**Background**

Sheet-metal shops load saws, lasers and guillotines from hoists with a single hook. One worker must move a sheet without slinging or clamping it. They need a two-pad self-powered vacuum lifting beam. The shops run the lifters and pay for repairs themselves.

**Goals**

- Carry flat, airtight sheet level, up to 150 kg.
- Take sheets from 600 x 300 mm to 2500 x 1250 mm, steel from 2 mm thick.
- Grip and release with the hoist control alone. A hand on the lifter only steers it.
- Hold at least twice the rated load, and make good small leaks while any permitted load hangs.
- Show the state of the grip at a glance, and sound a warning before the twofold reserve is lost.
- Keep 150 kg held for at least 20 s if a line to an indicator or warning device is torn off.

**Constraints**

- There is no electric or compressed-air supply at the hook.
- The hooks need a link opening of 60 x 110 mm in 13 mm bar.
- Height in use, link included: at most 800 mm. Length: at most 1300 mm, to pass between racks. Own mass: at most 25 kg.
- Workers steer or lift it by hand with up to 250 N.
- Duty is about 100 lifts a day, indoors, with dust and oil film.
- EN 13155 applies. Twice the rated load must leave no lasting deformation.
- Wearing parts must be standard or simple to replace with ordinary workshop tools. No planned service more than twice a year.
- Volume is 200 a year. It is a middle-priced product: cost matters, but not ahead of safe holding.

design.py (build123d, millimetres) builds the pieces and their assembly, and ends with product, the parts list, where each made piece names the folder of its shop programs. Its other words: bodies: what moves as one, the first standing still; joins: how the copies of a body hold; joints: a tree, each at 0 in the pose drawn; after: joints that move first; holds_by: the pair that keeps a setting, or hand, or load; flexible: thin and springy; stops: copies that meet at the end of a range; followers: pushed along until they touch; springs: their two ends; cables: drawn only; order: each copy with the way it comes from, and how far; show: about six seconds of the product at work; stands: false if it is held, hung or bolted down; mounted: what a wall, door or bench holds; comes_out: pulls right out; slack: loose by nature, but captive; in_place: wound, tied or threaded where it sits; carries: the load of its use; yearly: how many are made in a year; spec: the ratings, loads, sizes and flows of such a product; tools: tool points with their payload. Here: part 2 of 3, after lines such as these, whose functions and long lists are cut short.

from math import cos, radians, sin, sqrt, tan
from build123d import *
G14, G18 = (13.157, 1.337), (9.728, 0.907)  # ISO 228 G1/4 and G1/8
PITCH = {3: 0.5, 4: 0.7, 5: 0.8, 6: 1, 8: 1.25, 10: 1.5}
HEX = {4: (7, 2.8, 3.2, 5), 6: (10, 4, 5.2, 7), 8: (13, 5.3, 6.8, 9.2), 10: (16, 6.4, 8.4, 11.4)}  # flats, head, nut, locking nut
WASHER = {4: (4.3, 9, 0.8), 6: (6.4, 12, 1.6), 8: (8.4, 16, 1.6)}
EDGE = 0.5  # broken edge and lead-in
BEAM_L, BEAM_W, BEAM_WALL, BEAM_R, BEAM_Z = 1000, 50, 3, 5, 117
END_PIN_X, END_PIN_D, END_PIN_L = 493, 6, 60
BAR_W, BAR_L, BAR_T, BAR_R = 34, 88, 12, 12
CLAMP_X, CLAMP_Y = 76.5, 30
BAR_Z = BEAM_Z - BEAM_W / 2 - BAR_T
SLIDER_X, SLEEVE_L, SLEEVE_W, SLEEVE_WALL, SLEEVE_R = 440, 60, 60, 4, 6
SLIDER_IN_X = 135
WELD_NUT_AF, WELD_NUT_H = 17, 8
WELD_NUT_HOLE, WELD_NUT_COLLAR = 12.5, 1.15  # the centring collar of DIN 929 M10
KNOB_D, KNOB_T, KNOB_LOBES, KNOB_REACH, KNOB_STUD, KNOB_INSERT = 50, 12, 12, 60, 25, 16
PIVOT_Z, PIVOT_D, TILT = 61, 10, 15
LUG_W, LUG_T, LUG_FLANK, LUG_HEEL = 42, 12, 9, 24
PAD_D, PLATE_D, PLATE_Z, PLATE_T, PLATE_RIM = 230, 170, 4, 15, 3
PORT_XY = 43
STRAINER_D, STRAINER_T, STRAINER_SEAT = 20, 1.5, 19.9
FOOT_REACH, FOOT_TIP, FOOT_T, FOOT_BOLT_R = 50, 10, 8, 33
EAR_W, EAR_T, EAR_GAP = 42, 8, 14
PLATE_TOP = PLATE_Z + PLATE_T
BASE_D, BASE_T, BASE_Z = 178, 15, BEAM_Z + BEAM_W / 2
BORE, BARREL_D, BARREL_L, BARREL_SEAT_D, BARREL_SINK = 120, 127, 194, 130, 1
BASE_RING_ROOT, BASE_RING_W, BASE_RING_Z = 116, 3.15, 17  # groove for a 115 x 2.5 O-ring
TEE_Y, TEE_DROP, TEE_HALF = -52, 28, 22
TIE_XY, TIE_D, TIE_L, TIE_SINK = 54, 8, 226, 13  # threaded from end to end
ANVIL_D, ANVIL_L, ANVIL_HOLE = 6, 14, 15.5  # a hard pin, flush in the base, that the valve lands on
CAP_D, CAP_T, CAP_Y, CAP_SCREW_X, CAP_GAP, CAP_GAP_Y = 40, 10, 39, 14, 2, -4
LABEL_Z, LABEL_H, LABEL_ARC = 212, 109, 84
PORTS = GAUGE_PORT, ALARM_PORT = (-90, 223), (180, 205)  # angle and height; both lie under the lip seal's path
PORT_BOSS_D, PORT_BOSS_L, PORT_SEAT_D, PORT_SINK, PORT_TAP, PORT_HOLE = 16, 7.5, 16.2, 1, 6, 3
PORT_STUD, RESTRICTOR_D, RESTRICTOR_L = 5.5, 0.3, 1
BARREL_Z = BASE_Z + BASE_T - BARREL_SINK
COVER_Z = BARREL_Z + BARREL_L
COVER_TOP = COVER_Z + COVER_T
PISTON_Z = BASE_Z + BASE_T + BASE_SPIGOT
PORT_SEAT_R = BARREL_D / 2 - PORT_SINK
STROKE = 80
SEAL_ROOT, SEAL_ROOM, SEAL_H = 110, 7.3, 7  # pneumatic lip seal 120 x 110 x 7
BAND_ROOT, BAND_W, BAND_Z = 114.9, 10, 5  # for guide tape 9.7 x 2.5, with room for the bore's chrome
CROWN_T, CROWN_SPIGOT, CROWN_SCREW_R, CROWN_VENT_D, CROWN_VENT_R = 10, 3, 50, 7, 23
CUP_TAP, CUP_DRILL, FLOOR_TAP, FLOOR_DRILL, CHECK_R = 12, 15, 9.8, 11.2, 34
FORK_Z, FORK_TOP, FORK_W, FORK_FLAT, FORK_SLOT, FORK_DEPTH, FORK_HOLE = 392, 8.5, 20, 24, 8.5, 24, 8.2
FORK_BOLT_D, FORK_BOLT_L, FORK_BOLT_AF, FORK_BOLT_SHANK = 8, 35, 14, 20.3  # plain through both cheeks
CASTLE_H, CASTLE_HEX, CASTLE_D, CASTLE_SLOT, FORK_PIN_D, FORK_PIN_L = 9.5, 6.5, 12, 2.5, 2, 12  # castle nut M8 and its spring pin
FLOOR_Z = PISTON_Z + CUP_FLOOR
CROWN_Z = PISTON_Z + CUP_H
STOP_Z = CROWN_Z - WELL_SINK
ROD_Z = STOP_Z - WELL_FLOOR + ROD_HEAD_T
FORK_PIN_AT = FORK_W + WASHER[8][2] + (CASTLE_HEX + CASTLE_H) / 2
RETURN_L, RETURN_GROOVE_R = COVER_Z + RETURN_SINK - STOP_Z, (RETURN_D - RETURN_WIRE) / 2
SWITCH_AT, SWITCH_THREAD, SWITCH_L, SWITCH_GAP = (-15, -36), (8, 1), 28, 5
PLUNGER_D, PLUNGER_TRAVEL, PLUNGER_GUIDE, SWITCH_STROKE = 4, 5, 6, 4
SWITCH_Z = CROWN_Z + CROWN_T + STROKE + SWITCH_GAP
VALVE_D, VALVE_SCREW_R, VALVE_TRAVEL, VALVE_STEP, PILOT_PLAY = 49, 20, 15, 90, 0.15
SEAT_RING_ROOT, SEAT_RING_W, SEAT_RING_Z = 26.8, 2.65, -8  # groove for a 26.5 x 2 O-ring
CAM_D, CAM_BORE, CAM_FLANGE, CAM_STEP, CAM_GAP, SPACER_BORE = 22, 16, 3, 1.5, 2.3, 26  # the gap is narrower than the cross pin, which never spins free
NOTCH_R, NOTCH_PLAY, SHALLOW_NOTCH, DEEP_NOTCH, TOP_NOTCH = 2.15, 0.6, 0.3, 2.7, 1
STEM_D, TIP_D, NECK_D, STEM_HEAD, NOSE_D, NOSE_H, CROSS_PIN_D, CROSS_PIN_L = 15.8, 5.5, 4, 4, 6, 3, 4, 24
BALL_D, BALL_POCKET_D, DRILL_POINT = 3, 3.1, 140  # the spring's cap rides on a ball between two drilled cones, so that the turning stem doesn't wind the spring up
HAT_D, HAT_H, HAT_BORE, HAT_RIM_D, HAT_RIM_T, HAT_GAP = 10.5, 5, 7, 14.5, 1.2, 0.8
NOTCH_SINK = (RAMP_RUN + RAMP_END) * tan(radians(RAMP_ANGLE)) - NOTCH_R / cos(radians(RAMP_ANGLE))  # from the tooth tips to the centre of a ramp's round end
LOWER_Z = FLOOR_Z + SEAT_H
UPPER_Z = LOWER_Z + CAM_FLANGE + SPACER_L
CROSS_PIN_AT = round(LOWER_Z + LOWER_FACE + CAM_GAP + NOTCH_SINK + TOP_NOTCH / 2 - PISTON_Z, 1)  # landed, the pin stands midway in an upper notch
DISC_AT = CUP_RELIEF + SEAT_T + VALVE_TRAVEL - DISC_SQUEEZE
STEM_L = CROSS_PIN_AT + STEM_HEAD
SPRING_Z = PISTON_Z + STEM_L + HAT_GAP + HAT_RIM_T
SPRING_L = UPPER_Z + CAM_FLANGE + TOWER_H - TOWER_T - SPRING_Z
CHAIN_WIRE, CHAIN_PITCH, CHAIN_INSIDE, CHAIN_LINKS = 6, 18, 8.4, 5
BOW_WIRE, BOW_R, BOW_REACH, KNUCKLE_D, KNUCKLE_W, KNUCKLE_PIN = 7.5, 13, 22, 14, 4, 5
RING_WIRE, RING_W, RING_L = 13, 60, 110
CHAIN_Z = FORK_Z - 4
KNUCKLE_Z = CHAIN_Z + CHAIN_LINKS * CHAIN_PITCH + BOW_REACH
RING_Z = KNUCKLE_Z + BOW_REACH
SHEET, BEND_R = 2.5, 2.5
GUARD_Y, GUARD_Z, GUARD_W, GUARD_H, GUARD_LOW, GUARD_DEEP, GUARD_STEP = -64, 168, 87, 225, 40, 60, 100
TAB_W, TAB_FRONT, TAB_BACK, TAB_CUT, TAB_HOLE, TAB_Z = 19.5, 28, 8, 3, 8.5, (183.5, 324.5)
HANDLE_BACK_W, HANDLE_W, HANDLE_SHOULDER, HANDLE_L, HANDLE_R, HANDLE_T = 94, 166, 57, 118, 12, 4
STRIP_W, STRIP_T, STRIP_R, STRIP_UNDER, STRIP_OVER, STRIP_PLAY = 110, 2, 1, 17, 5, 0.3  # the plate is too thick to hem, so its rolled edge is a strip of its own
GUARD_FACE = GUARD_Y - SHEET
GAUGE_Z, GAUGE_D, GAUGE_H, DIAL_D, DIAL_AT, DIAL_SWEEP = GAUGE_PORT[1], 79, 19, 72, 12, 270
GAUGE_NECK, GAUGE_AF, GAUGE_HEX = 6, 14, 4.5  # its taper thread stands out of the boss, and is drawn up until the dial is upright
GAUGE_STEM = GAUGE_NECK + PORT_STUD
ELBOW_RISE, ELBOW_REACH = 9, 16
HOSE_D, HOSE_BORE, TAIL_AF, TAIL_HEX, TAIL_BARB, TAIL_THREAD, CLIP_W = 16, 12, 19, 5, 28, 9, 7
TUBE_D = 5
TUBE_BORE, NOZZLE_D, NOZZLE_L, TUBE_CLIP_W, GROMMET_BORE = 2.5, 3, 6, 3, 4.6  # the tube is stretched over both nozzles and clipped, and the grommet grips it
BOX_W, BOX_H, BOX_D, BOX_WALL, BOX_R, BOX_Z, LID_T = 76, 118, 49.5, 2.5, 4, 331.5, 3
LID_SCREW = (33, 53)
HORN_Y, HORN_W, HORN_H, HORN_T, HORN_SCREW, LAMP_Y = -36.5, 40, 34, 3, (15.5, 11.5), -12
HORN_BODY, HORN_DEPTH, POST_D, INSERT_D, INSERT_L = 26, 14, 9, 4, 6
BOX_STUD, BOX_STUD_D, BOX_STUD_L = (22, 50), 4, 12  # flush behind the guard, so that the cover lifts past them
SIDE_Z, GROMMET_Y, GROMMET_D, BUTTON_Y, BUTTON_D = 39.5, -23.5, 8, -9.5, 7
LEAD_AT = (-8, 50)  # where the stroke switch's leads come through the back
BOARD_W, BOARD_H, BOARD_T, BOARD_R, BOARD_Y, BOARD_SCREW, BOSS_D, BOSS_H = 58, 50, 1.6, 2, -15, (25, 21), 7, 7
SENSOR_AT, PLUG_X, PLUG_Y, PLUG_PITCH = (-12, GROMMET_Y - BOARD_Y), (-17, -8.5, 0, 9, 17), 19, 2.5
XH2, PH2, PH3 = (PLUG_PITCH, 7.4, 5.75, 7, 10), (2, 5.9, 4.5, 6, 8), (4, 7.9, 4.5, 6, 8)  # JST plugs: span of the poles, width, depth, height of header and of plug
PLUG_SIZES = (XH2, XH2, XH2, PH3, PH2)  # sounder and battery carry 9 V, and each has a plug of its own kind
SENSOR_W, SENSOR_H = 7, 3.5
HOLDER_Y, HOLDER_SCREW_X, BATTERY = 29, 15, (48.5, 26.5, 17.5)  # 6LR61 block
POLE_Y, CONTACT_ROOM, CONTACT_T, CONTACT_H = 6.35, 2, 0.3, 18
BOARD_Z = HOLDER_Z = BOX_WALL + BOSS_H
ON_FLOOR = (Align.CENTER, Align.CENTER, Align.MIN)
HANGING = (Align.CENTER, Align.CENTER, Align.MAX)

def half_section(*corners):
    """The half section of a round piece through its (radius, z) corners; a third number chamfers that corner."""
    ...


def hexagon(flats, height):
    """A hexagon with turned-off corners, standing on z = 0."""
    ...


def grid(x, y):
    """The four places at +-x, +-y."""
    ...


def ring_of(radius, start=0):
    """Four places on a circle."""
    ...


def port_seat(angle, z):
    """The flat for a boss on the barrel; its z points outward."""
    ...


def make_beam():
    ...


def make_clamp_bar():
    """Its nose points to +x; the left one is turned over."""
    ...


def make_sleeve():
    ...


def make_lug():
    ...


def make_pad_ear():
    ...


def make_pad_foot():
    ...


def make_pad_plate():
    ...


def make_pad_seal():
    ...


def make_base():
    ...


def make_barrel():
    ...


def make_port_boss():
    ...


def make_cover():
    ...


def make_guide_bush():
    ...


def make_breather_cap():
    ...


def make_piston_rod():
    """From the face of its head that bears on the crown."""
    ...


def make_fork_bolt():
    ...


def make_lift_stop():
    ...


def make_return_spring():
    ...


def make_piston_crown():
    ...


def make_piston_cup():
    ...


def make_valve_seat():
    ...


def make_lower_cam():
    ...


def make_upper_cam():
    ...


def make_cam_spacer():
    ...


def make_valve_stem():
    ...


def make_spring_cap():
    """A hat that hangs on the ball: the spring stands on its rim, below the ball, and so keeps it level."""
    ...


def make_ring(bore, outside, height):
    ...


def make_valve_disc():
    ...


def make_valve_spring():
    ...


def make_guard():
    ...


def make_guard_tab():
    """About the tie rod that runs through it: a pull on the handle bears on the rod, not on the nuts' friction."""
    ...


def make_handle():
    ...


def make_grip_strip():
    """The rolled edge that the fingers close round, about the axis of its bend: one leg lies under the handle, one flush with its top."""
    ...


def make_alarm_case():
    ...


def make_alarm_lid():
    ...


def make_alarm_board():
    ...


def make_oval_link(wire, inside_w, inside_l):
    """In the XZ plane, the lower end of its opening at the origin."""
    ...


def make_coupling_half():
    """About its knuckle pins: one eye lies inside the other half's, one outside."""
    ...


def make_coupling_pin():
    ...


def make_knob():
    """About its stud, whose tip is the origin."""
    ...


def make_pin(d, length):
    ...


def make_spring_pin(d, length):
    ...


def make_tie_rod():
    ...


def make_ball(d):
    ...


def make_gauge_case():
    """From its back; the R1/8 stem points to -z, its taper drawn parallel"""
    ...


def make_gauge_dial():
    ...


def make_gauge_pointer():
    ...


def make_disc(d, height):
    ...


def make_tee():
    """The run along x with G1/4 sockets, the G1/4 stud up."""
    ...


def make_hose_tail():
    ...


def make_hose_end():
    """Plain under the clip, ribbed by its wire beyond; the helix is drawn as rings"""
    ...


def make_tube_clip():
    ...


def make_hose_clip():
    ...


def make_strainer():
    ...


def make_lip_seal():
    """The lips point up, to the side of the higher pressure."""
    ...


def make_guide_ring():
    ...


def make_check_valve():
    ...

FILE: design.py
def make_elbow():
    """The G1/8 stud, with the restrictor in its end, points to -z; the barb for the tube points to +x."""
    root, nozzle = ELBOW_REACH - NOZZLE_L, NOZZLE_D / 2
    with BuildPart() as part:
        add(hexagon(13, 4))
        Cylinder(G18[0] / 2, PORT_STUD, align=HANGING)
        Cylinder(4.5, ELBOW_RISE + 4, align=ON_FLOOR)
        with Locations(Pos(0, 0, ELBOW_RISE) * Rot(0, 90, 0)):
            Cylinder(TUBE_D / 2, root, align=ON_FLOOR)
            Cylinder(nozzle, ELBOW_REACH, align=ON_FLOOR)
            with Locations((0, 0, ELBOW_REACH)):
                Cone(nozzle + 0.3, nozzle, 2, align=HANGING)
            Cylinder(1, ELBOW_REACH, align=ON_FLOOR, mode=Mode.SUBTRACT)
        with Locations((0, 0, ELBOW_RISE + 1.5)):
            Cylinder(2, ELBOW_RISE + PORT_STUD + 1.5 - RESTRICTOR_L, align=HANGING, mode=Mode.SUBTRACT)
        Cylinder(RESTRICTOR_D / 2, PORT_STUD, align=HANGING, mode=Mode.SUBTRACT)
    return part.part


def make_stroke_switch():
    """The plunger comes out at z = 0, the two leads at the top."""
    with BuildPart() as part:
        revolve(half_section((PLUNGER_D / 2 + 0.05, 0), (SWITCH_THREAD[0] / 2, 0, EDGE), (SWITCH_THREAD[0] / 2, SWITCH_L, EDGE), (0, SWITCH_L),
                             (0, PLUNGER_GUIDE + PLUNGER_TRAVEL), (PLUNGER_D / 2 + 0.05, PLUNGER_GUIDE + PLUNGER_TRAVEL)))
    return part.part


def make_label():
    with BuildPart() as part:
        revolve(half_section((BARREL_D / 2, 0), (BARREL_D / 2 + 0.2, 0), (BARREL_D / 2 + 0.2, LABEL_H), (BARREL_D / 2, LABEL_H)), revolution_arc=LABEL_ARC)
    return part.part


def make_sounder():
    with BuildPart() as part:
        with BuildSketch():
            Rectangle(HORN_W, HORN_H + 2)
            Ellipse(HORN_W, HORN_H / 2 + 0.5, mode=Mode.INTERSECT)
            fillet(vertices().filter_by(lambda v: abs(v.X) > HORN_W / 2 - 0.1), 3)
        extrude(amount=HORN_T)
        revolve(half_section((0, -HORN_DEPTH), (HORN_BODY / 2, -HORN_DEPTH), (HORN_BODY / 2, 1), (14.5, 1), (14.5, HORN_T + 2, 0.8), (12.5, HORN_T + 2), (12.5, HORN_T), (11, HORN_T), (11, HORN_T + 2, 0.5), (0, HORN_T + 2)))
        with Locations(Plane.XY.offset(HORN_T)), Locations(*grid(*HORN_SCREW)):
            CounterBoreHole(1.2, 2.25, 1)
    return part.part


def make_lamp():
    with BuildPart() as part:
        Cylinder(1.9, 1, align=ON_FLOOR)
        Cylinder(1.5, 5.16, align=ON_FLOOR)
        fillet(faces().sort_by(Axis.Z)[-1].edges(), 1.35)
        Box(3, 0.5, 4, align=HANGING)
    return part.part


def make_test_button():
    with BuildPart() as part:
        revolve(half_section((0, -14), (4.75, -14), (4.75, -BOX_WALL), (BUTTON_D / 2, -BOX_WALL), (BUTTON_D / 2, 3), (2, 3), (2, 8), (0, 8)))
        with Locations((0, 0, -14)):
            Box(6, 0.6, 5.1, align=HANGING)
    return part.part


def make_grommet():
    with BuildPart() as part:
        revolve(half_section((GROMMET_BORE / 2, 1.5), (GROMMET_BORE / 2, -BOX_WALL - 1.5), (5, -BOX_WALL - 1.5, 0.7), (5, -BOX_WALL), (GROMMET_D / 2, -BOX_WALL), (GROMMET_D / 2, 0), (5, 0), (5, 1.5, 0.7)))
    return part.part


def make_battery_holder():
    length, width, height = BATTERY
    with BuildPart() as part:
        Box(length + 7, width + 3, height + 1, align=ON_FLOOR)
        with Locations((CONTACT_ROOM / 2, 0, 4)):
            Box(length + CONTACT_ROOM, width, height, align=ON_FLOOR, mode=Mode.SUBTRACT)
        with Locations(*[(side * HOLDER_SCREW_X, 0, 4) for side in (-1, 1)]):
            CounterBoreHole(1.6, 3.2, 2.4)
        with Locations(*[Pos(0, side * (width + 1.5) / 2, height + 1) for side in (-1, 1)]):  # two sprung fingers reach over the battery
            Box(12, 1.5, 3, align=ON_FLOOR)
        with Locations(*[Pos(0, side * (width + 0.5) / 2, height + 4) for side in (-1, 1)]):
            Box(12, 2.5, 1, align=ON_FLOOR)
    return part.part


def make_battery_contact():
    """A bowed leaf on the holder's end wall, with a solder lug; its crest presses 0.2 on the pole."""
    crest = BATTERY[2] / 2
    back = [(0, 0), (0, 2), (CONTACT_T - CONTACT_ROOM - 0.2, crest), (0, 2 * crest - 4), (0, CONTACT_H)]
    with BuildPart() as part:
        with BuildSketch(Plane.XZ):
            Polygon(*back, *[(x - CONTACT_T, z) for x, z in reversed(back)], align=None)
        extrude(amount=2.5, both=True)
    return part.part


def make_battery():
    length, width, height = BATTERY
    with BuildPart() as part:
        Box(length - 2.5, width, height, align=(Align.MIN, Align.CENTER, Align.MIN))
        fillet(edges().filter_by(Axis.X), 2)
        with Locations(Pos(0, 0, height / 2) * Rot(0, -90, 0)), Locations((0, -POLE_Y), (0, POLE_Y)):
            Cylinder(3.5, 2.5, align=ON_FLOOR)
    return part.part


def make_sensor():
    with BuildPart() as part:
        Box(SENSOR_W, SENSOR_W, SENSOR_H, align=ON_FLOOR)
        Cylinder(NOZZLE_D / 2, SENSOR_H + NOZZLE_L, align=ON_FLOOR)
        with Locations((0, 0, SENSOR_H + NOZZLE_L)):
            Hole(0.5, 7)
    return part.part


def make_plug(size):
    """A keyed header with its plug in it."""
    _, width, depth, header, height = size
    with BuildPart() as part:
        Box(width, depth, header, align=ON_FLOOR)
        Box(width - 1.7, depth - 1.65, height, align=ON_FLOOR)
        with Locations((0, 0.4 - depth / 2, header)):
            Box(2, 1, 2, align=ON_FLOOR)
    return part.part


def make_hex_bolt(d, length):
    with BuildPart() as part:
        add(hexagon(*HEX[d][:2]))
        revolve(half_section((0, 0), (0, -length), (d / 2, -length, 0.6), (d / 2, 0)))
    return part.part


def make_shank_bolt(d, length, shank_d):
    with BuildPart() as part:
        add(hexagon(*HEX[d][:2]))
        revolve(half_section((0, 0), (0, -length), (shank_d / 2, -length, 0.6), (shank_d / 2, 0)))
    return part.part


def make_screw(d, length, head_d, head_h, top_d, socket):
    """Cap, button and pan heads: the head narrows to top_d."""
    with BuildPart() as part:
        revolve(half_section((0, -length), (d / 2, -length, d / 10), (d / 2, 0), (head_d / 2, 0), (head_d / 2, max(head_h - (head_d - top_d) / 2, 0.4)), (top_d / 2, head_h), (0, head_h)))
        with BuildSketch(Plane.XY.offset(head_h)):
            RegularPolygon(socket / 2, 6, major_radius=False)
        extrude(amount=-0.55 * head_h, mode=Mode.SUBTRACT)
    return part.part


def make_tapping_screw(d, length, head_d, head_h):
    with BuildPart() as part:
        revolve(half_section((0, -length), (0.1 * d, -length), (d / 2, 0.8 * d - length), (d / 2, 0), (head_d / 2, 0), (head_d / 2, 0.58 * head_h), (0.33 * head_d, head_h), (0, head_h)))
        with Locations(Pos(0, 0, head_h), Pos(0, 0, head_h) * Rot(0, 0, 90)):
            Box(0.55 * head_d, 0.2 * d, head_h, mode=Mode.SUBTRACT)
    return part.part


def make_lid_screw():
    with BuildPart() as part:
        revolve(half_section((0, -8), (1.5, -8, 0.3), (1.5, -1.86), (3.36, 0), (0, 0)))
        with BuildSketch():
            RegularPolygon(1, 6, major_radius=False)
        extrude(amount=-1.3, mode=Mode.SUBTRACT)
    return part.part


def make_nut(d, flats, height, locking=0):
    with BuildPart() as part:
        add(hexagon(flats, height))
        if locking:
            revolve(half_section((0, height), (0.47 * flats, height), (0.4 * flats, locking), (0, locking)))
        Hole(d / 2)
    return part.part


def make_lock_nut(d):
    return make_nut(d, HEX[d][0], *HEX[d][2:])


def make_weld_nut():
    with BuildPart() as part:
        add(hexagon(WELD_NUT_AF, WELD_NUT_H))
        Cylinder((WELD_NUT_HOLE - 0.1) / 2, WELD_NUT_COLLAR, align=HANGING)
        Hole(5)
    return part.part


def make_castle_nut():
    with BuildPart() as part:
        add(hexagon(HEX[FORK_BOLT_D][0], CASTLE_HEX))
        Cylinder(CASTLE_D / 2, CASTLE_H, align=ON_FLOOR)
        with Locations(*[Pos(0, 0, CASTLE_HEX) * Rot(0, 0, 60 * k) for k in range(3)]):
            Box(CASTLE_SLOT, 2 * CASTLE_D, CASTLE_H, align=ON_FLOOR, mode=Mode.SUBTRACT)
        Hole(FORK_BOLT_D / 2)
    return part.part


def make_insert():
    with BuildPart() as part:
        Cylinder(INSERT_D / 2, INSERT_L, align=HANGING)
        Hole(1.5)
    return part.part


def make_o_ring(bore, cord):
    with BuildPart() as part:
        Torus((bore + cord) / 2, cord / 2)
    return part.part


# ---- Places
SIDES = (-1, 1)
TO_FRONT, UPSIDE_DOWN = Rot(90, 0, 0), Rot(180, 0, 0)
ALARM = Pos(0, GUARD_FACE, BOX_Z) * TO_FRONT
BOARD = ALARM * Pos(0, BOARD_Y, BOARD_Z)
GAUGE = Pos(0, -PORT_SEAT_R - PORT_BOSS_L - GAUGE_NECK, GAUGE_Z) * TO_FRONT
ELBOW = port_seat(*ALARM_PORT) * Pos(0, 0, PORT_BOSS_L) * Rot(0, 0, 180)
BUTTON = ALARM * Pos(-BOX_W / 2, BUTTON_Y, SIDE_Z) * Rot(0, -90, 0)
SENSOR = BOARD * Pos(*SENSOR_AT, BOARD_T)
TUBE_ENDS = [SENSOR * Pos(0, 0, SENSOR_H), ELBOW * Pos(ELBOW_REACH - NOZZLE_L, 0, ELBOW_RISE) * Rot(0, 90, 0) * Rot(0, 0, 90)]
SWITCH = Pos(*SWITCH_AT, SWITCH_Z)
FORK_BOLT = Pos(-FORK_W / 2, 0, FORK_Z) * Rot(0, -90, 0)
PADS = [Pos(side * SLIDER_X, 0, 0) for side in SIDES]
PLATES = [pad * Pos(0, 0, PLATE_Z) * Rot(0, 0, turn) for pad, turn in zip(PADS, (0, 90))]  # each port lies at the inner rear
TEE_TAILS = [Pos(side * TEE_HALF, TEE_Y, BASE_Z - TEE_DROP) * Rot(0, side * 90, 0) * Rot(0, 0, 90) for side in SIDES]
PAD_TAILS = [plate * Pos(PORT_XY, PORT_XY, PLATE_T) * Rot(0, 0, 35) for plate in PLATES]
CONTACTS = ALARM * Pos(BATTERY[0] / 2 + CONTACT_ROOM, HOLDER_Y, HOLDER_Z + 4)
TIE_RODS = grid(TIE_XY, TIE_XY)
CLAMP_SCREWS = grid(CLAMP_X, CLAMP_Y)

if __name__ == "__main__":
    clamp_bar, end_pin, sleeve, lug, pad_ear, pad_foot = make_clamp_bar(), make_spring_pin(END_PIN_D, END_PIN_L), make_sleeve(), make_lug(), make_pad_ear(), make_pad_foot()
    pad_plate, pad_seal, tie_rod, guard_tab, strainer = make_pad_plate(), make_pad_seal(), make_tie_rod(), make_guard_tab(), make_strainer()
    knob, knob_stud, weld_nut = make_knob(), make_pin(10, KNOB_STUD + KNOB_INSERT), make_weld_nut()
    hose_end, tube_end, tube_clip, grommet = make_hose_end(), make_ring(TUBE_BORE, TUBE_D, NOZZLE_L), make_tube_clip(), make_grommet()
    hose_tail, hose_clip, plug, insert, port_boss = make_hose_tail(), make_hose_clip(), make_plug(XH2), make_insert(), make_port_boss()
    chain_link, coupling_half, coupling_pin = make_oval_link(CHAIN_WIRE, CHAIN_INSIDE, CHAIN_PITCH), make_coupling_half(), make_coupling_pin()
    washer6, washer8, nut8, nut6, nut10 = make_ring(*WASHER[6]), make_ring(*WASHER[8]), make_nut(8, HEX[8][0], HEX[8][2]), make_lock_nut(6), make_lock_nut(10)
    foot_bolt, pivot_bolt, clamp_screw = make_hex_bolt(6, 20), make_shank_bolt(10, 45, 9.9), make_screw(6, 90, 10, 6, 9, 5)
    crown_screw, valve_screw, cap_screw = make_screw(5, 20, 8.5, 5, 7.7, 4), make_screw(5, 45, 8.5, 5, 7.7, 4), make_screw(4, 16, 7, 4, 6.3, 3)
    case_stud, washer4, nut4 = make_disc(BOX_STUD_D, BOX_STUD_L), make_ring(*WASHER[4]), make_lock_nut(4)
    lid_screw, battery_contact = make_lid_screw(), make_battery_contact()
    board_screw, sounder_screw = make_tapping_screw(2.9, 9.5, 5.5, 2.4), make_tapping_screw(2.2, 6.5, 4.2, 1.8)

    assembly = Compound(children=[
        Pos(0, 0, BEAM_Z) * make_beam(),  # Beam-1
        *[Pos(side * END_PIN_X, 0, BEAM_Z - END_PIN_L / 2) * end_pin for side in SIDES],  # End pin
        *[Pos(side * CLAMP_X, 0, BAR_Z + BAR_T / 2) * Rot(0, 90 - side * 90, 0) * Pos(0, 0, -BAR_T / 2) * clamp_bar for side in SIDES],  # Clamp bar
        *[Pos(x, y, BASE_Z + BASE_T) * clamp_screw for x, y in CLAMP_SCREWS],  # Clamp screw
        *[Pos(x, y, BAR_Z) * UPSIDE_DOWN * washer6 for x, y in CLAMP_SCREWS],  # Clamp washer
        *[Pos(x, y, BAR_Z - WASHER[6][2]) * UPSIDE_DOWN * nut6 for x, y in CLAMP_SCREWS],  # Clamp nut

        *[pad * Pos(0, 0, BEAM_Z) * sleeve for pad in PADS],  # Sleeve
        *[pad * Pos(0, LUG_T / 2, PIVOT_Z) * TO_FRONT * lug for pad in PADS],  # Lug
        *[pad * Pos(0, -SLEEVE_W / 2, BEAM_Z) * TO_FRONT * Rot(0, 0, 30) * weld_nut for pad in PADS],  # Weld nut
        *[pad * Pos(0, -BEAM_W / 2, BEAM_Z) * TO_FRONT * knob for pad in PADS],  # Knob
        *[pad * Pos(0, -BEAM_W / 2, BEAM_Z) * TO_FRONT * knob_stud for pad in PADS],  # Knob stud
        *[pad * Pos(0, y, PIVOT_Z) * TO_FRONT * pad_ear for pad in PADS for y in (-EAR_GAP / 2, EAR_GAP / 2 + EAR_T)],  # Pad ear
        *[pad * Pos(0, 0, PLATE_TOP) * pad_foot for pad in PADS],  # Pad foot
        *[pad * Pos(0, -EAR_GAP / 2 - EAR_T, PIVOT_Z) * TO_FRONT * Rot(0, 0, 30) * pivot_bolt for pad in PADS],  # Pivot bolt
        *[pad * Pos(0, EAR_GAP / 2 + EAR_T, PIVOT_Z) * Rot(-90, 0, 0) * nut10 for pad in PADS],  # Pivot nut
        *[plate * pad_plate for plate in PLATES],  # Pad plate
        *[pad * pad_seal for pad in PADS],  # Pad seal
        *[pad * Pos(x, y, PLATE_TOP + FOOT_T) * washer6 for pad in PADS for x, y in ring_of(FOOT_BOLT_R)],  # Foot washer
        *[pad * Pos(x, y, PLATE_TOP + FOOT_T + WASHER[6][2]) * foot_bolt for pad in PADS for x, y in ring_of(FOOT_BOLT_R)],  # Foot bolt
        *[plate * Pos(PORT_XY, PORT_XY, 0) * strainer for plate in PLATES],  # Strainer

        Pos(0, 0, BASE_Z) * make_base(),  # Base-1
        Pos(0, 0, PISTON_Z - ANVIL_L) * make_pin(ANVIL_D, ANVIL_L),  # Anvil-1
        Pos(0, 0, BASE_Z + BASE_RING_Z + BASE_RING_W / 2) * make_o_ring(115, 2.5),  # Base O-ring-1
        Pos(0, 0, BARREL_Z) * make_barrel(),  # Barrel-1
        *[port_seat(*port) * port_boss for port in PORTS],  # Port boss
        Pos(0, 0, LABEL_Z) * Rot(0, 0, -LABEL_ARC / 2) * make_label(),  # Label-1
        Pos(0, 0, COVER_Z) * make_cover(),  # Cover-1
        Pos(0, 0, COVER_TOP) * make_guide_bush(),  # Guide bush-1
        Pos(0, CAP_Y, COVER_TOP - STRAINER_T) * strainer,  # Strainer-3
        Pos(0, CAP_Y, COVER_TOP) * make_breather_cap(),  # Breather cap-1
        *[Pos(side * CAP_SCREW_X, CAP_Y, COVER_TOP + CAP_T) * cap_screw for side in SIDES],  # Cap screw
        *[Pos(x, y, BASE_Z + BASE_T - TIE_SINK + TIE_L) * tie_rod for x, y in TIE_RODS],  # Tie rod
        *[Pos(x, y, z) * washer8 for z in (BASE_Z + BASE_T, COVER_TOP) for x, y in TIE_RODS],  # Tie washer
        *[Pos(x, y, z + WASHER[8][2]) * nut8 for z in (BASE_Z + BASE_T, COVER_TOP) for x, y in TIE_RODS],  # Tie nut
        SWITCH * make_stroke_switch(),  # Stroke switch-1
        SWITCH * Pos(0, 0, -SWITCH_GAP - SWITCH_STROKE) * make_pin(PLUNGER_D, SWITCH_GAP + SWITCH_STROKE + PLUNGER_GUIDE),  # Switch plunger-1
        Pos(*SWITCH_AT, COVER_TOP) * make_nut(8, HEX[8][0], 4),  # Switch nut-1

        Pos(0, 0, ROD_Z) * make_piston_rod(),  # Piston rod-1
        Pos(0, 0, STOP_Z) * make_lift_stop(),  # Lift stop-1
        Pos(0, 0, CROWN_Z) * make_piston_crown(),  # Piston crown-1
        Pos(0, 0, STOP_Z) * make_return_spring(),  # Return spring-1
        *[Pos(x, y, CROWN_Z + CROWN_T) * crown_screw for x, y in ring_of(CROWN_SCREW_R)],  # Crown screw
        Pos(0, 0, PISTON_Z) * make_piston_cup(),  # Piston cup-1
        Pos(0, 0, CROWN_Z - SEAL_ROOM) * make_lip_seal(),  # Lip seal-1
        Pos(0, 0, PISTON_Z + BAND_Z + 0.15) * make_guide_ring(),  # Guide ring-1
        Pos(CHECK_R, 0, FLOOR_Z) * Rot(0, 0, 30) * make_check_valve(),  # Check valve-1
        Pos(0, 0, FLOOR_Z) * make_valve_seat(),  # Valve seat-1
        Pos(0, 0, FLOOR_Z + SEAT_RING_Z + SEAT_RING_W / 2) * make_o_ring(26.5, 2),  # Seat O-ring-1
        Pos(0, 0, LOWER_Z) * make_lower_cam(),  # Lower cam-1
        Pos(0, 0, LOWER_Z + CAM_FLANGE) * make_cam_spacer(),  # Cam spacer-1
        Pos(0, 0, UPPER_Z) * Rot(0, 0, -VALVE_STEP / 2) * make_upper_cam(),  # Upper cam-1
        *[Pos(x, y, UPPER_Z + CAM_FLANGE) * valve_screw for x, y in ring_of(VALVE_SCREW_R, 45)],  # Valve screw
        Pos(0, 0, PISTON_Z) * Rot(0, 0, -VALVE_STEP / 2) * make_valve_stem(),  # Valve stem-1
        Pos(0, 0, PISTON_Z + CROSS_PIN_AT) * Rot(0, 0, -VALVE_STEP / 2) * Rot(0, 90, 0) * Pos(0, 0, -CROSS_PIN_L / 2) * make_pin(CROSS_PIN_D, CROSS_PIN_L),  # Cross pin-1
        Pos(0, 0, PISTON_Z + DISC_AT) * make_valve_disc(),  # Valve disc-1
        Pos(0, 0, PISTON_Z + STEM_L + NOSE_H) * make_ball(BALL_D),  # Thrust ball-1
        Pos(0, 0, SPRING_Z - HAT_RIM_T) * make_spring_cap(),  # Spring cap-1
        Pos(0, 0, SPRING_Z) * make_valve_spring(),  # Valve spring-1

        FORK_BOLT * make_fork_bolt(),  # Fork bolt-1
        Pos(FORK_W / 2, 0, FORK_Z) * Rot(0, 90, 0) * washer8,  # Fork washer-1
        Pos(FORK_W / 2 + WASHER[8][2], 0, FORK_Z) * Rot(0, 90, 0) * make_castle_nut(),  # Fork nut-1
        FORK_BOLT * Pos(0, FORK_PIN_L / 2, -FORK_PIN_AT) * TO_FRONT * make_spring_pin(FORK_PIN_D, FORK_PIN_L),  # Fork pin-1
        *[Pos(0, 0, CHAIN_Z + k * CHAIN_PITCH) * Rot(0, 0, 90 * (k + 1)) * chain_link for k in range(CHAIN_LINKS)],  # Chain link
        *[Pos(0, 0, KNUCKLE_Z) * Rot(0, turn, 0) * coupling_half for turn in (180, 0)],  # Coupling half
        *[Pos(side * (BOW_R - KNUCKLE_W - 0.05), 0, KNUCKLE_Z) * Rot(0, side * 90, 0) * coupling_pin for side in SIDES],  # Coupling pin
        Pos(0, 0, RING_Z) * Rot(0, 0, 90) * make_oval_link(RING_WIRE, RING_W, RING_L),  # Master link-1

        Pos(0, GUARD_Y, GUARD_Z) * make_guard(),  # Guard-1
        Pos(0, GUARD_Y, GUARD_Z + GUARD_H) * make_handle(),  # Handle-1
        Pos(0, GUARD_Y - HANDLE_L, GUARD_Z + GUARD_H + STRIP_R) * make_grip_strip(),  # Grip strip-1
        *[Pos(side * TIE_XY, -TIE_XY, z + SHEET / 2) * Rot(0, 90 - side * 90, 0) * Pos(0, 0, -SHEET / 2) * guard_tab for z in TAB_Z for side in SIDES],  # Guard tab
        *[Pos(side * TIE_XY, -TIE_XY, z) * nut8 for z in (TAB_Z[1] - HEX[8][2], TAB_Z[1] + SHEET) for side in SIDES],  # Guard nut
        *[ALARM * Pos(x, y, -SHEET) * case_stud for x, y in grid(*BOX_STUD)],  # Case stud
        GAUGE * make_gauge_case(),  # Gauge case-1
        GAUGE * Pos(0, 0, DIAL_AT) * make_gauge_dial(),  # Gauge dial-1
        GAUGE * Pos(0, 0, DIAL_AT) * Rot(0, 0, -45) * make_gauge_pointer(),  # Gauge pointer-1
        GAUGE * Pos(0, 0, GAUGE_H - 2.5) * make_disc(DIAL_D, 1.5),  # Gauge window-1
        Pos(0, TEE_Y, BASE_Z - TEE_DROP) * make_tee(),  # Tee-1
        *[tail * hose_tail for tail in TEE_TAILS + PAD_TAILS],  # Hose tail
        *[tail * Pos(0, 0, TAIL_HEX) * hose_end for tail in TEE_TAILS + PAD_TAILS],  # Hose end
        *[tail * Pos(0, 0, TAIL_HEX + 0.5) * hose_clip for tail in TEE_TAILS + PAD_TAILS],  # Hose clip
        ELBOW * make_elbow(),  # Elbow-1
        *[end * tube_end for end in TUBE_ENDS],  # Tube end
        *[end * Pos(0, 0, 0.5) * tube_clip for end in TUBE_ENDS],  # Tube clip

        ALARM * make_alarm_case(),  # Alarm case-1
        *[ALARM * Pos(x, y, BOX_WALL) * washer4 for x, y in grid(*BOX_STUD)],  # Case washer
        *[ALARM * Pos(x, y, BOX_WALL + WASHER[4][2]) * nut4 for x, y in grid(*BOX_STUD)],  # Case nut
        *[ALARM * Pos(x, y, BOX_D) * insert for x, y in grid(*LID_SCREW)],  # Insert
        ALARM * Pos(0, 0, BOX_D) * make_alarm_lid(),  # Alarm lid-1
        *[ALARM * Pos(x, y, BOX_D + LID_T) * lid_screw for x, y in grid(*LID_SCREW)],  # Lid screw
        ALARM * Pos(0, HORN_Y, BOX_D + LID_T) * make_sounder(),  # Sounder-1
        *[ALARM * Pos(x, HORN_Y + y, BOX_D + LID_T + HORN_T - 1) * sounder_screw for x, y in grid(*HORN_SCREW)],  # Sounder screw
        ALARM * Pos(0, LAMP_Y, BOX_D - 1) * make_lamp(),  # Lamp-1
        BUTTON * make_test_button(),  # Test button-1
        BUTTON * make_nut(BUTTON_D, 10, 2),  # Button nut-1
        ALARM * Pos(-BOX_W / 2, GROMMET_Y, SIDE_Z) * Rot(0, -90, 0) * grommet,  # Grommet-1
        ALARM * Pos(*LEAD_AT, BOX_WALL) * grommet,  # Grommet-2
        BOARD * make_alarm_board(),  # Alarm board-1
        SENSOR * make_sensor(),  # Vacuum sensor-1
        *[BOARD * Pos(x, PLUG_Y, BOARD_T) * plug for x in PLUG_X[:3]],  # Plug
        BOARD * Pos(PLUG_X[3], PLUG_Y, BOARD_T) * make_plug(PH3),  # Sounder plug-1
        BOARD * Pos(PLUG_X[4], PLUG_Y, BOARD_T) * make_plug(PH2),  # Battery plug-1
        *[BOARD * Pos(x, y, BOARD_T) * board_screw for x, y in grid(*BOARD_SCREW)],  # Board screw
        ALARM * Pos(0, HOLDER_Y, HOLDER_Z) * make_battery_holder(),  # Battery holder-1
        *[CONTACTS * Pos(0, side * POLE_Y, 0) * battery_contact for side in SIDES],  # Battery contact
        *[ALARM * Pos(side * HOLDER_SCREW_X, HOLDER_Y, HOLDER_Z + 1.6) * board_screw for side in SIDES],  # Holder screw
        ALARM * Pos(BATTERY[0] / 2 - 2.5, HOLDER_Y, HOLDER_Z + 4) * Rot(0, 0, 180) * make_battery(),  # Battery-1
    ])


def copies(name, *numbers):
    return [f"{name}-{n}" for n in numbers]


def spot(place, *point):
    """A point of a placed piece, in the product's frame."""
    return [round(v, 2) for v in (place * Pos(*point)).position]


def heading(place, *way):
    return [round(a - b, 3) for a, b in zip(spot(place, *way), spot(place, 0, 0, 0))]


def thread(size, male, start, end):
    d, pitch = size if isinstance(size, tuple) else (size, PITCH[size])
    return {"male": male, "d": d, "pitch": pitch, "from": start, "to": end}


def made(name, material, finish, **more):
    return {name: {"folder": name.lower().replace(" ", "_"), "material": material, "finish": finish, **more}}


def hose(k, side):
    """From the tee, over the beam and down to the pad."""
    pad = "left pad" if side < 0 else "right pad"
    return {"d": HOSE_D, "finish": "clear", "through": [
        ["frame", spot(TEE_TAILS[k], 0, 0, TAIL_HEX + TAIL_BARB), [side, 0, 0]],
        ["frame", [side * 85, TEE_Y, BASE_Z - TEE_DROP + 1], [side, 0, 0.1]],
        ["frame", [side * 168, -41, 160], [side, 0.25, 0.45]],
        ["frame", [side * 260, 2, 178], [side, 0.5, 0]],
        [pad, spot(PAD_TAILS[k], 0, 0, TAIL_HEX + TAIL_BARB), [0, 0, -1]]]}

def leads(k, place, ends, way, *between, colours=("red", "black")):
    """The two leads from plug k to a part's terminals."""
    span, *_, height = PLUG_SIZES[k]
    return [{"d": 1.2, "finish": colour + " plastic", "through": [
        ["frame", spot(BOARD, PLUG_X[k] + side * span / 2, PLUG_Y, BOARD_T + height), heading(BOARD, 0, 0, 1)],
        *[["frame", spot(ALARM, x + side * PLUG_PITCH / 2, y, z), heading(ALARM, *along)] for (x, y, z), along in between],
        ["frame", spot(place, *end), heading(place, *way)]]} for side, colour, end in zip(SIDES, colours, ends)]


def slack(x):
    """A loop over the battery that lets the lid be lifted off and unplugged."""
    return ((x, 20, 36), (0, 1, 0)), ((x, 42, 40.5), (0, 0, 1)), ((x, 20, 45), (0, -1, 0)), ((x, 2, 38), (0, -1, -0.6))


def slider_steps(n):
    return [
        {"group": f"slider {n}", "steps": [
            {"put": [f"Sleeve-{n}"]},
            {"put": [f"Lug-{n}"], "from": [0, 0, -1], "travel": 20},
            {"put": [f"Weld nut-{n}"], "from": [0, -1, 0], "travel": 20}]},
        {"put": [f"@slider {n}"], "from": [SIDES[n - 1], 0, 0], "travel": 110},
        {"put": [f"End pin-{n}"], "from": [0, 0, 1], "travel": 70},
        {"put": [f"Knob-{n}", f"Knob stud-{n}"], "from": [0, -1, 0], "travel": 30},
        {"group": f"bracket {n}", "steps": [
            {"put": [f"Pad foot-{n}"]},
            {"put": copies("Pad ear", 2 * n - 1, 2 * n), "from": [0, 0, 1], "travel": 20}]},
        {"group": f"pad {n}", "steps": [
            {"put": [f"Pad plate-{n}"]},
            {"put": [f"Strainer-{n}"], "from": [0, 0, -1], "travel": 10},
            {"put": [f"Pad seal-{n}"], "from": [0, 0, -1], "travel": 25},
            {"put": [f"Hose tail-{n + 2}"], "from": [0, 0, 1], "travel": 20},
            *[{"put": [f"{piece}-{n + 2}"], "from": [0, 0, 1], "travel": 40} for piece in ("Hose end", "Hose clip")],
            {"put": [f"@bracket {n}"], "from": [0, 0, 1], "travel": 40},
            {"put": copies("Foot washer", *range(4 * n - 3, 4 * n + 1)), "from": [0, 0, 1], "travel": 60},
            {"put": copies("Foot bolt", *range(4 * n - 3, 4 * n + 1)), "from": [0, 0, 1], "travel": 80}]},
        {"put": [f"@pad {n}"], "from": [0, 0, -1], "travel": 70},
        {"put": [f"Pivot bolt-{n}"], "from": [0, -1, 0], "travel": 60},
        {"put": [f"Pivot nut-{n}"], "from": [0, 1, 0], "travel": 20}]


UP, DOWN, FRONT, BACK, LEFT, RIGHT = [0, 0, 1], [0, 0, -1], [0, -1, 0], [0, 1, 0], [-1, 0, 0], [1, 0, 0]
ORANGE, S235, S355, DC01, ALUMINIUM = "#f0501e paint", "mild steel S235", "structural steel S355", "steel DC01", "aluminium 6061-T6"
SLING = {"bought": f"single-leg chain sling 6 mm grade 8, links {CHAIN_INSIDE} inside at least, 1.12 t, with master link 13 x 60 x 110 and coupling link", "material": "alloy steel 42CrMo4", "finish": ORANGE}
GAUGE_UNIT = "vacuum gauge 80 mm, 0 to -1 bar, slim case, rear stem R1/8 with a 14 mm hexagon and a 0.3 mm restrictor"
SWITCH_UNIT = "sealed plunger limit switch M8 x 1, normally closed, gold contacts, 5 mm travel, 30 V 0.1 A, with leads"
HOLDER_UNIT = "snap-in holder for a 9 V block, with solder lugs"
KNOB_UNIT = "lobed knob 50 mm with stud M10 x 25"
SLIDE_IN, SLIDE_OUT = SLIDER_X - SLIDER_IN_X, END_PIN_X - END_PIN_D / 2 - SLEEVE_L / 2 - SLIDER_X
VALVE_FREE = round(TOP_NOTCH / 2 + NOTCH_SINK + CAM_GAP / 2)  # lift at which the cross pin stands between the two cams
VACUUM = 0.6  # bar below the air outside, at full stroke: 0.74 litre swept on 0.48 litre of dead room
HAND = {1: "left", 2: "right"}
FOUR = (1, 2, 3, 4)
ON_BOARD = ["Vacuum sensor-1", *copies("Plug", 1, 2, 3), "Sounder plug-1", "Battery plug-1"]

product = {
    "name": "Two-pad self-powered vacuum lifting beam, 150 kg",
    "yearly": 200,
    "pieces": {
        **made("Beam", S355, "zinc steel"),
        **made("Clamp bar", S235, ORANGE),
        **made("Sleeve", S355, ORANGE),
        **made("Lug", S235, ORANGE),
        **made("Pad ear", S235, ORANGE),
        **made("Pad foot", S235, ORANGE),
        **made("Pad plate", ALUMINIUM, ORANGE),
        **made("Pad seal", "rubber NBR", "black rubber"),
        **made("Base", ALUMINIUM, ORANGE, threads=[thread(8, False, [x, y, BASE_T], [x, y, 0]) for x, y in TIE_RODS]),
        **made("Barrel", S355, ORANGE, inside="chrome"),
        **made("Port boss", S235, ORANGE),
        **made("Cover", S355, ORANGE),
        **made("Guide bush", "phosphor bronze", "bronze"),
        **made("Breather cap", ALUMINIUM, ORANGE),
        **made("Piston rod", "steel C45", "chrome"),
        **made("Fork bolt", "alloy steel 42CrMo4", "zinc steel", threads=[thread(FORK_BOLT_D, True, [0, 0, -FORK_BOLT_L], [0, 0, -FORK_BOLT_SHANK])]),
        **made("Return spring", "spring steel", "zinc steel"),
        **made("Lift stop", S235, "zinc steel"),
        **made("Piston crown", S235, "zinc steel"),
        **made("Piston cup", ALUMINIUM, "aluminium"),
        **made("Valve seat", ALUMINIUM, "aluminium"),
        **made("Lower cam", "case-hardening steel 16MnCr5", "blackened steel"),
        **made("Upper cam", "case-hardening steel 16MnCr5", "blackened steel"),
        **made("Cam spacer", ALUMINIUM, "aluminium"),
        **made("Valve stem", "brass C360", "brass"),
        **made("Spring cap", "brass C360", "brass"),
        **made("Valve disc", "rubber NBR", "black rubber"),
        **made("Valve spring", "stainless steel 304", "stainless steel"),
        **made("Guard", DC01, ORANGE),
        **made("Guard tab", DC01, ORANGE),
        **made("Handle", S355, ORANGE),
        **made("Grip strip", DC01, ORANGE),
        **made("Alarm case", "ABS", "#c4ab82 plastic"),
        **made("Alarm lid", "ABS", "#c4ab82 plastic"),
        **made("Alarm board", "FR4", "green"),
        "Chain link": SLING, "Coupling half": SLING, "Master link": SLING,
        "Coupling pin": {**SLING, "finish": "blackened steel"},
        "Knob": {"bought": KNOB_UNIT, "material": "PA6-GF30", "finish": "black plastic"},
        "Knob stud": {"bought": KNOB_UNIT, "material": "steel", "finish": "zinc steel", "threads": [thread(10, True, [0, 0, 0], [0, 0, KNOB_STUD])]},
        "Weld nut": {"bought": "hexagon weld nut DIN 929 M10", "material": S235, "finish": ORANGE, "threads": [thread(10, False, [0, 0, 0], [0, 0, WELD_NUT_H])]},
        "End pin": {"bought": "spring pin ISO 8752 6 x 60", "material": "spring steel", "finish": "zinc steel"},
        "Gauge case": {"bought": GAUGE_UNIT, "material": "stainless steel 304", "finish": "stainless steel", "grams": 150, "threads": [thread(G18, True, [0, 0, -GAUGE_STEM], [0, 0, -GAUGE_HEX])]},
        "Gauge dial": {"bought": GAUGE_UNIT, "material": "aluminium", "finish": "white paint"},
        "Gauge pointer": {"bought": GAUGE_UNIT, "material": "aluminium", "finish": "black paint"},
        "Gauge window": {"bought": GAUGE_UNIT, "material": "PC", "finish": "clear"},
        "Tee": {"bought": "brass branch tee G1/4, male branch, female run", "material": "brass", "finish": "brass", "threads": [
            thread(G14, True, [0, 0, TEE_DROP + TAIL_THREAD], [0, 0, TEE_DROP]), *[thread(G14, False, [side * TEE_HALF, 0, 0], [side * (TEE_HALF - TAIL_THREAD - 2), 0, 0]) for side in SIDES]]},
        "Hose tail": {"bought": "brass hose tail G1/4 x 12", "material": "brass", "finish": "brass", "threads": [thread(G14, True, [0, 0, -TAIL_THREAD], [0, 0, 0])]},
        "Hose end": {"bought": "wire-reinforced vacuum hose 12 x 16, the length that lies on the tail", "material": "TPU", "finish": "clear"},
        "Hose clip": {"bought": "worm-drive hose clip 12-18 x 7", "material": "stainless steel 304", "finish": "stainless steel"},
        "Elbow": {"bought": "barbed swivel elbow G1/8 with a 0.3 mm restrictor, for tube 2.5 x 5", "material": "brass", "finish": "nickel", "threads": [thread(G18, True, [0, 0, -PORT_STUD], [0, 0, 0])]},
        "Tube end": {"bought": "rubber vacuum tube 2.5 x 5, the length that lies on the nozzle", "material": "rubber NBR", "finish": "black rubber"},
        "Tube clip": {"bought": "one-ear hose clip 4.5-5.5 x 3", "material": "stainless steel 304", "finish": "stainless steel"},
        "Stroke switch": {"bought": SWITCH_UNIT, "material": "brass", "finish": "nickel", "grams": 9, "threads": [thread(SWITCH_THREAD, True, [0, 0, 0], [0, 0, SWITCH_L])]},
        "Switch plunger": {"bought": SWITCH_UNIT, "material": "stainless steel 304", "finish": "stainless steel"},
        "Check valve": {"bought": "check valve G1/8, opens at 0.5 kPa", "material": "brass", "finish": "brass", "threads": [thread(G18, True, [0, 0, -9], [0, 0, 0])]},
        "Strainer": {"bought": "rimmed mesh strainer 20 x 1.5", "material": "stainless steel 304", "finish": "stainless steel"},
        "Lip seal": {"bought": "low-friction pneumatic lip seal 120 x 110 x 7 NBR", "material": "rubber NBR", "finish": "black rubber"},
        "Guide ring": {"bought": "PTFE guide tape 9.7 x 2.5, cut to a 120 ring", "material": "PTFE", "finish": "brown plastic"},
        "Base O-ring": {"bought": "ORING 115x2.5", "material": "rubber NBR"},
        "Seat O-ring": {"bought": "ORING 26.5x2", "material": "rubber NBR"},
        "Label": {"bought": "self-adhesive instruction label 93 x 109", "material": "PET", "finish": "white plastic", "flexible": True},
        "Sounder": {"bought": "panel piezo sounder 9 V 20 mA, 100 dB", "material": "ABS", "finish": "black plastic", "grams": 15},
        "Lamp": {"bought": "LED 3", "finish": "clear"},
        "Test button": {"bought": "panel push button 7 mm, momentary, 30 V 0.5 A", "material": "PA6", "finish": "black plastic", "threads": [thread((BUTTON_D, 0.75), True, [0, 0, 3], [0, 0, -BOX_WALL])]},
        "Button nut": {"bought": "panel nut M7 x 0.75", "material": "brass", "finish": "nickel", "threads": [thread((BUTTON_D, 0.75), False, [0, 0, 0], [0, 0, 2])]},
        "Grommet": {"bought": "rubber grommet 4.6 x 8 x 2.5", "material": "rubber", "finish": "black rubber"},
        "Vacuum sensor": {"bought": "vacuum sensor XGZP6859D, 0 to -100 kPa, 5 V", "material": "PPS-GF40", "finish": "black plastic", "grams": 1},
        "Plug": {"bought": "JST XH 2-pole header with plug, 3 A", "material": "PA6", "finish": "white plastic", "grams": 0.5},
        "Sounder plug": {"bought": "JST PH 3-pole header with plug, 2 A", "material": "PA6", "finish": "white plastic", "grams": 0.4},
        "Battery plug": {"bought": "JST PH 2-pole header with plug, 2 A", "material": "PA6", "finish": "white plastic", "grams": 0.3},
        "Battery holder": {"bought": HOLDER_UNIT, "material": "PP", "finish": "black plastic", "grams": 12},
        "Battery contact": {"bought": HOLDER_UNIT, "material": "stainless spring steel 301", "finish": "nickel", "flexible": True},
        "Battery": {"bought": "battery 9 V 6LR61 alkaline 550 mAh", "material": "steel", "finish": "dark grey paint", "grams": 46},
        "Cross pin": {"bought": "hardened dowel pin ISO 8734 4 m6 x 24", "material": "bearing steel 100Cr6", "finish": "steel"},
        "Anvil": {"bought": "hardened dowel pin ISO 8734 6 m6 x 14", "material": "bearing steel 100Cr6", "finish": "steel"},
        "Pivot bolt": {"bought": "hexagon bolt ISO 4014 M10 x 45, 8.8", "material": "bolt steel 23MnB4", "finish": "zinc steel", "threads": [thread(10, True, [0, 0, -45], [0, 0, -19])]},
        "Fork nut": {"bought": "castle nut DIN 935 M8, class 8", "material": "bolt steel 23MnB4", "finish": "zinc steel", "threads": [thread(8, False, [0, 0, 0], [0, 0, CASTLE_HEX])]},
        "Fork pin": {"bought": "spring pin ISO 8752 2 x 12", "material": "spring steel", "finish": "zinc steel"},
        "Thrust ball": {"bought": "BALL 3", "material": "stainless steel 420", "finish": "stainless steel"},
        **{name: {"bought": size, "finish": "brass" if name == "Insert" else "zinc steel"} for name, size in {
            "Clamp screw": "ISO4762 M6x90", "Clamp washer": "ISO7089 M6", "Clamp nut": "ISO7040 M6", "Pivot nut": "ISO7040 M10",
            "Foot washer": "ISO7089 M6", "Foot bolt": "ISO4017 M6x20", "Cap screw": "ISO4762 M4x16", "Tie washer": "ISO7089 M8",
            "Tie nut": "ISO4032 M8", "Guard nut": "ISO4032 M8", "Tie rod": f"ROD M{TIE_D}x{TIE_L}", "Switch nut": "ISO4035 M8x1", "Crown screw": "ISO4762 M5x20",
            "Valve screw": "ISO4762 M5x45", "Fork washer": "ISO7089 M8", "Case stud": "STUD M4x12", "Case washer": "ISO7089 M4",
            "Case nut": "ISO10511 M4", "Insert": "INSERT M3x6", "Lid screw": "ISO10642 M3x8", "Sounder screw": "TAPPING 2.2x6.5",
            "Board screw": "TAPPING 2.9x9.5", "Holder screw": "TAPPING 2.9x9.5"}.items()},
    },
    "bodies": {
        "frame": ["Beam-1", "Return spring-1"],
        "piston": ["Piston rod-1", "Lift stop-1", "Piston crown-1", *copies("Crown screw", *FOUR), "Piston cup-1", "Lip seal-1", "Guide ring-1", "Check valve-1",
                   "Valve seat-1", "Seat O-ring-1", "Lower cam-1", "Cam spacer-1", "Upper cam-1", *copies("Valve screw", *FOUR), "Valve spring-1",
                   "Fork bolt-1", "Fork washer-1", "Fork nut-1", "Fork pin-1"],
        "end link": ["Chain link-1"],
        "valve": ["Valve stem-1", "Cross pin-1", "Valve disc-1", "Thrust ball-1"],
        "spring cap": ["Spring cap-1"],
        "plunger": ["Switch plunger-1"],
        "lower chain": ["Chain link-2"],
        "upper chain": [*copies("Chain link", 3, 4, 5), *copies("Coupling half", 1, 2), *copies("Coupling pin", 1, 2)],
        "ring": ["Master link-1"],
        "pointer": ["Gauge pointer-1"],
        **{f"{hand} slider": [f"Sleeve-{n}", f"Lug-{n}", f"Weld nut-{n}"] for n, hand in HAND.items()},
        **{f"{hand} knob": [f"Knob-{n}", f"Knob stud-{n}"] for n, hand in HAND.items()},
        **{f"{hand} pad": [f"Pad plate-{n}", f"Pad seal-{n}", f"Pad foot-{n}", *copies("Pad ear", 2 * n - 1, 2 * n), f"Pivot bolt-{n}", f"Pivot nut-{n}", f"Strainer-{n}", f"Hose tail-{n + 2}",
                           f"Hose end-{n + 2}", f"Hose clip-{n + 2}", *copies("Foot washer", *range(4 * n - 3, 4 * n + 1)), *copies("Foot bolt", *range(4 * n - 3, 4 * n + 1))] for n, hand in HAND.items()},
    },
    # Pipe threads take sealant, and screws and plain nuts in metal take thread locker; the tie nuts are drawn to 6 N m.
    # The fork nut is only run up by the fingers and pinned, as on a shackle, so that it doesn't bend the cheeks. Bore, seal, cams and ball are greased.
    "joins": [
        *[[f"{piece}-{n}", f"Sleeve-{n}", "weld"] for n in HAND for piece in ("Lug", "Weld nut")],  # MAG fillets; the nut by projection
        *[[f"Pad ear-{k}", f"Pad foot-{(k + 1) // 2}", "weld"] for k in FOUR],  # MAG fillets
        *[[piece, "Guard-1", "weld"] for piece in ("Handle-1", *copies("Guard tab", *FOUR))], ["Grip strip-1", "Handle-1", "weld"],  # TIG
        *[[boss, "Barrel-1", "weld"] for boss in copies("Port boss", 1, 2)],  # TIG, airtight all round, before the bore is honed
        *[[f"End pin-{n}", "Beam-1", "press"] for n in HAND], ["Fork pin-1", "Fork bolt-1", "press"],  # they spring open in their holes and are drawn as fitted
        *[[f"Strainer-{n}", piece, "press"] for n, piece in enumerate(("Pad plate-1", "Pad plate-2", "Cover-1"), 1)],  # in the pads with retaining compound
        *[[f"Pad seal-{n}", f"Pad plate-{n}", "snap"] for n in HAND],
        *[[f"Case stud-{k}", "Guard-1", "press"] for k in FOUR],  # their heads are clinched into the sheet
        *[[f"Insert-{k}", "Alarm case-1", "press"] for k in FOUR],  # knurled, and melted in with a hot tip
        *[[piece, "Alarm board-1", "solder"] for piece in ON_BOARD],  # only a header is soldered; its plug pulls out
        *[[piece, "Piston rod-1", "press"] for piece in ("Piston crown-1", "Lift stop-1")],  # against the rod's head, which carries the load
        ["Anvil-1", "Base-1", "press"], ["Guide bush-1", "Cover-1", "press"], ["Cross pin-1", "Valve stem-1", "press"], ["Valve disc-1", "Valve stem-1", "snap"],
        ["Label-1", "Barrel-1", "glue"], ["Lamp-1", "Alarm lid-1", "glue"], *[[f"Grommet-{k}", "Alarm case-1", "snap"] for k in (1, 2)], ["Battery-1", "Battery holder-1", "snap"],
        *[[f"Hose end-{k}", f"Hose tail-{k}", "press"] for k in FOUR],  # each hose is one length, pushed over the barbs; its ends stand as pieces
        *[[f"Hose clip-{k}", f"Hose end-{k}", "clamp"] for k in FOUR],
        ["Tube end-1", "Vacuum sensor-1", "press"], ["Tube end-2", "Elbow-1", "press"], *[[f"Tube clip-{k}", f"Tube end-{k}", "clamp"] for k in (1, 2)],  # the alarm's tube likewise
        *[[f"Chain link-{k}", f"Chain link-{k + 1}", "linked"] for k in (3, 4)], ["Chain link-5", "Coupling half-1", "linked"],
    ],
    # The piston can also turn in its bore, and every link and the coupling swing both ways
    "joints": [
        {"name": "piston", "type": "slide", "on": "frame", "moves": "piston", "at": [0, 0, COVER_Z], "axis": UP, "range": [0, STROKE], "holds_by": "load"},
        {"name": "valve", "type": "turn-slide", "on": "piston", "moves": "valve", "at": [0, 0, LOWER_Z], "axis": UP, "range": {"slide": [-VALVE_TRAVEL, 0]}, "after": {"piston": VALVE_FREE}},
        {"name": "spring cap", "type": "hinge", "on": "valve", "moves": "spring cap", "at": [0, 0, PISTON_Z + STEM_L + NOSE_H], "axis": UP},
        {"name": "plunger", "type": "slide", "on": "frame", "moves": "plunger", "at": spot(SWITCH, 0, 0, 0), "axis": UP, "range": [0, PLUNGER_TRAVEL]},
        {"name": "fork", "type": "hinge", "on": "piston", "moves": "end link", "at": [0, 0, FORK_Z], "axis": RIGHT, "slack": True, "holds_by": "load"},
        {"name": "chain swing", "type": "hinge", "on": "end link", "moves": "lower chain", "at": [0, 0, CHAIN_Z + CHAIN_PITCH - CHAIN_WIRE / 2], "axis": RIGHT, "slack": True, "holds_by": "load"},
        {"name": "chain lean", "type": "hinge", "on": "lower chain", "moves": "upper chain", "at": [0, 0, CHAIN_Z + 2 * CHAIN_PITCH - CHAIN_WIRE / 2], "axis": BACK, "slack": True, "holds_by": "load"},
        {"name": "ring", "type": "hinge", "on": "upper chain", "moves": "ring", "at": [0, 0, RING_Z + BOW_WIRE / 2], "axis": RIGHT, "slack": True, "holds_by": "load"},
        {"name": "pointer", "type": "hinge", "on": "frame", "moves": "pointer", "at": spot(GAUGE, 0, 0, DIAL_AT), "axis": FRONT, "range": [0, DIAL_SWEEP], "holds_by": "load"},
        # A sleeve hangs by its top wall, and two thirds of a turn more on its knob draw its rear wall onto the beam; it is drawn in the middle of its play
        *[joint for (n, hand), side in zip(HAND.items(), SIDES) for joint in (
            {"name": f"{hand} slider", "type": "slide", "on": "frame", "moves": f"{hand} slider", "at": [side * SLIDER_X, 0, BEAM_Z], "axis": [-side, 0, 0], "range": [-SLIDE_OUT, SLIDE_IN],
             "after": {f"{hand} knob": 360}, "holds_by": [f"Knob stud-{n}", "Beam-1"]},
            {"name": f"{hand} knob", "type": "screw", "on": f"{hand} slider", "moves": f"{hand} knob", "at": [side * SLIDER_X, -SLEEVE_W / 2, BEAM_Z], "axis": FRONT, "pitch": PITCH[10], "range": [0, 3240], "comes_out": True},
            {"name": f"{hand} pad", "type": "hinge", "on": f"{hand} slider", "moves": f"{hand} pad", "at": [side * SLIDER_X, 0, PIVOT_Z], "axis": BACK, "range": [-TILT, TILT], "holds_by": "load"})],
    ],
    "stops": [
        {"joint": "piston", "at": 0, "between": ["Piston cup-1", "Base-1"]},
        {"joint": "piston", "at": STROKE, "between": ["Lift stop-1", "Cover-1"]},
        *[stop for n, hand in HAND.items() for stop in (
            {"joint": f"{hand} slider", "at": -SLIDE_OUT, "between": [f"Sleeve-{n}", f"End pin-{n}"]},
            {"joint": f"{hand} slider", "at": SLIDE_IN, "between": [f"Sleeve-{n}", f"Clamp bar-{n}"]},
            *[{"joint": f"{hand} pad", "at": side * TILT, "between": [f"Pad foot-{n}", f"Lug-{n}"]} for side in SIDES])],
    ],
    "followers": [
        # Spring and landing push the pin along the greased ramps, 45 degrees each way, and on every second lift a shallow notch holds the disc 1.5 mm open.
        {"joint": "valve.slide", "between": ["Valve stem-1", "Anvil-1"], "toward": -1},
        {"joint": "valve.turn", "between": ["Cross pin-1", "Lower cam-1", "Upper cam-1"], "toward": 1, "runs_on": VALVE_STEP},
        {"joint": "plunger", "between": ["Switch plunger-1", "Piston crown-1"], "toward": -1},
    ],
    "springs": [
        {"copy": "Valve spring-1", "from": ["spring cap", [0, 0, SPRING_Z]], "to": ["piston", [0, 0, SPRING_Z + SPRING_L]]},
        {"copy": "Return spring-1", "from": ["piston", [0, 0, STOP_Z]], "to": ["frame", [0, 0, STOP_Z + RETURN_L]]},
    ],
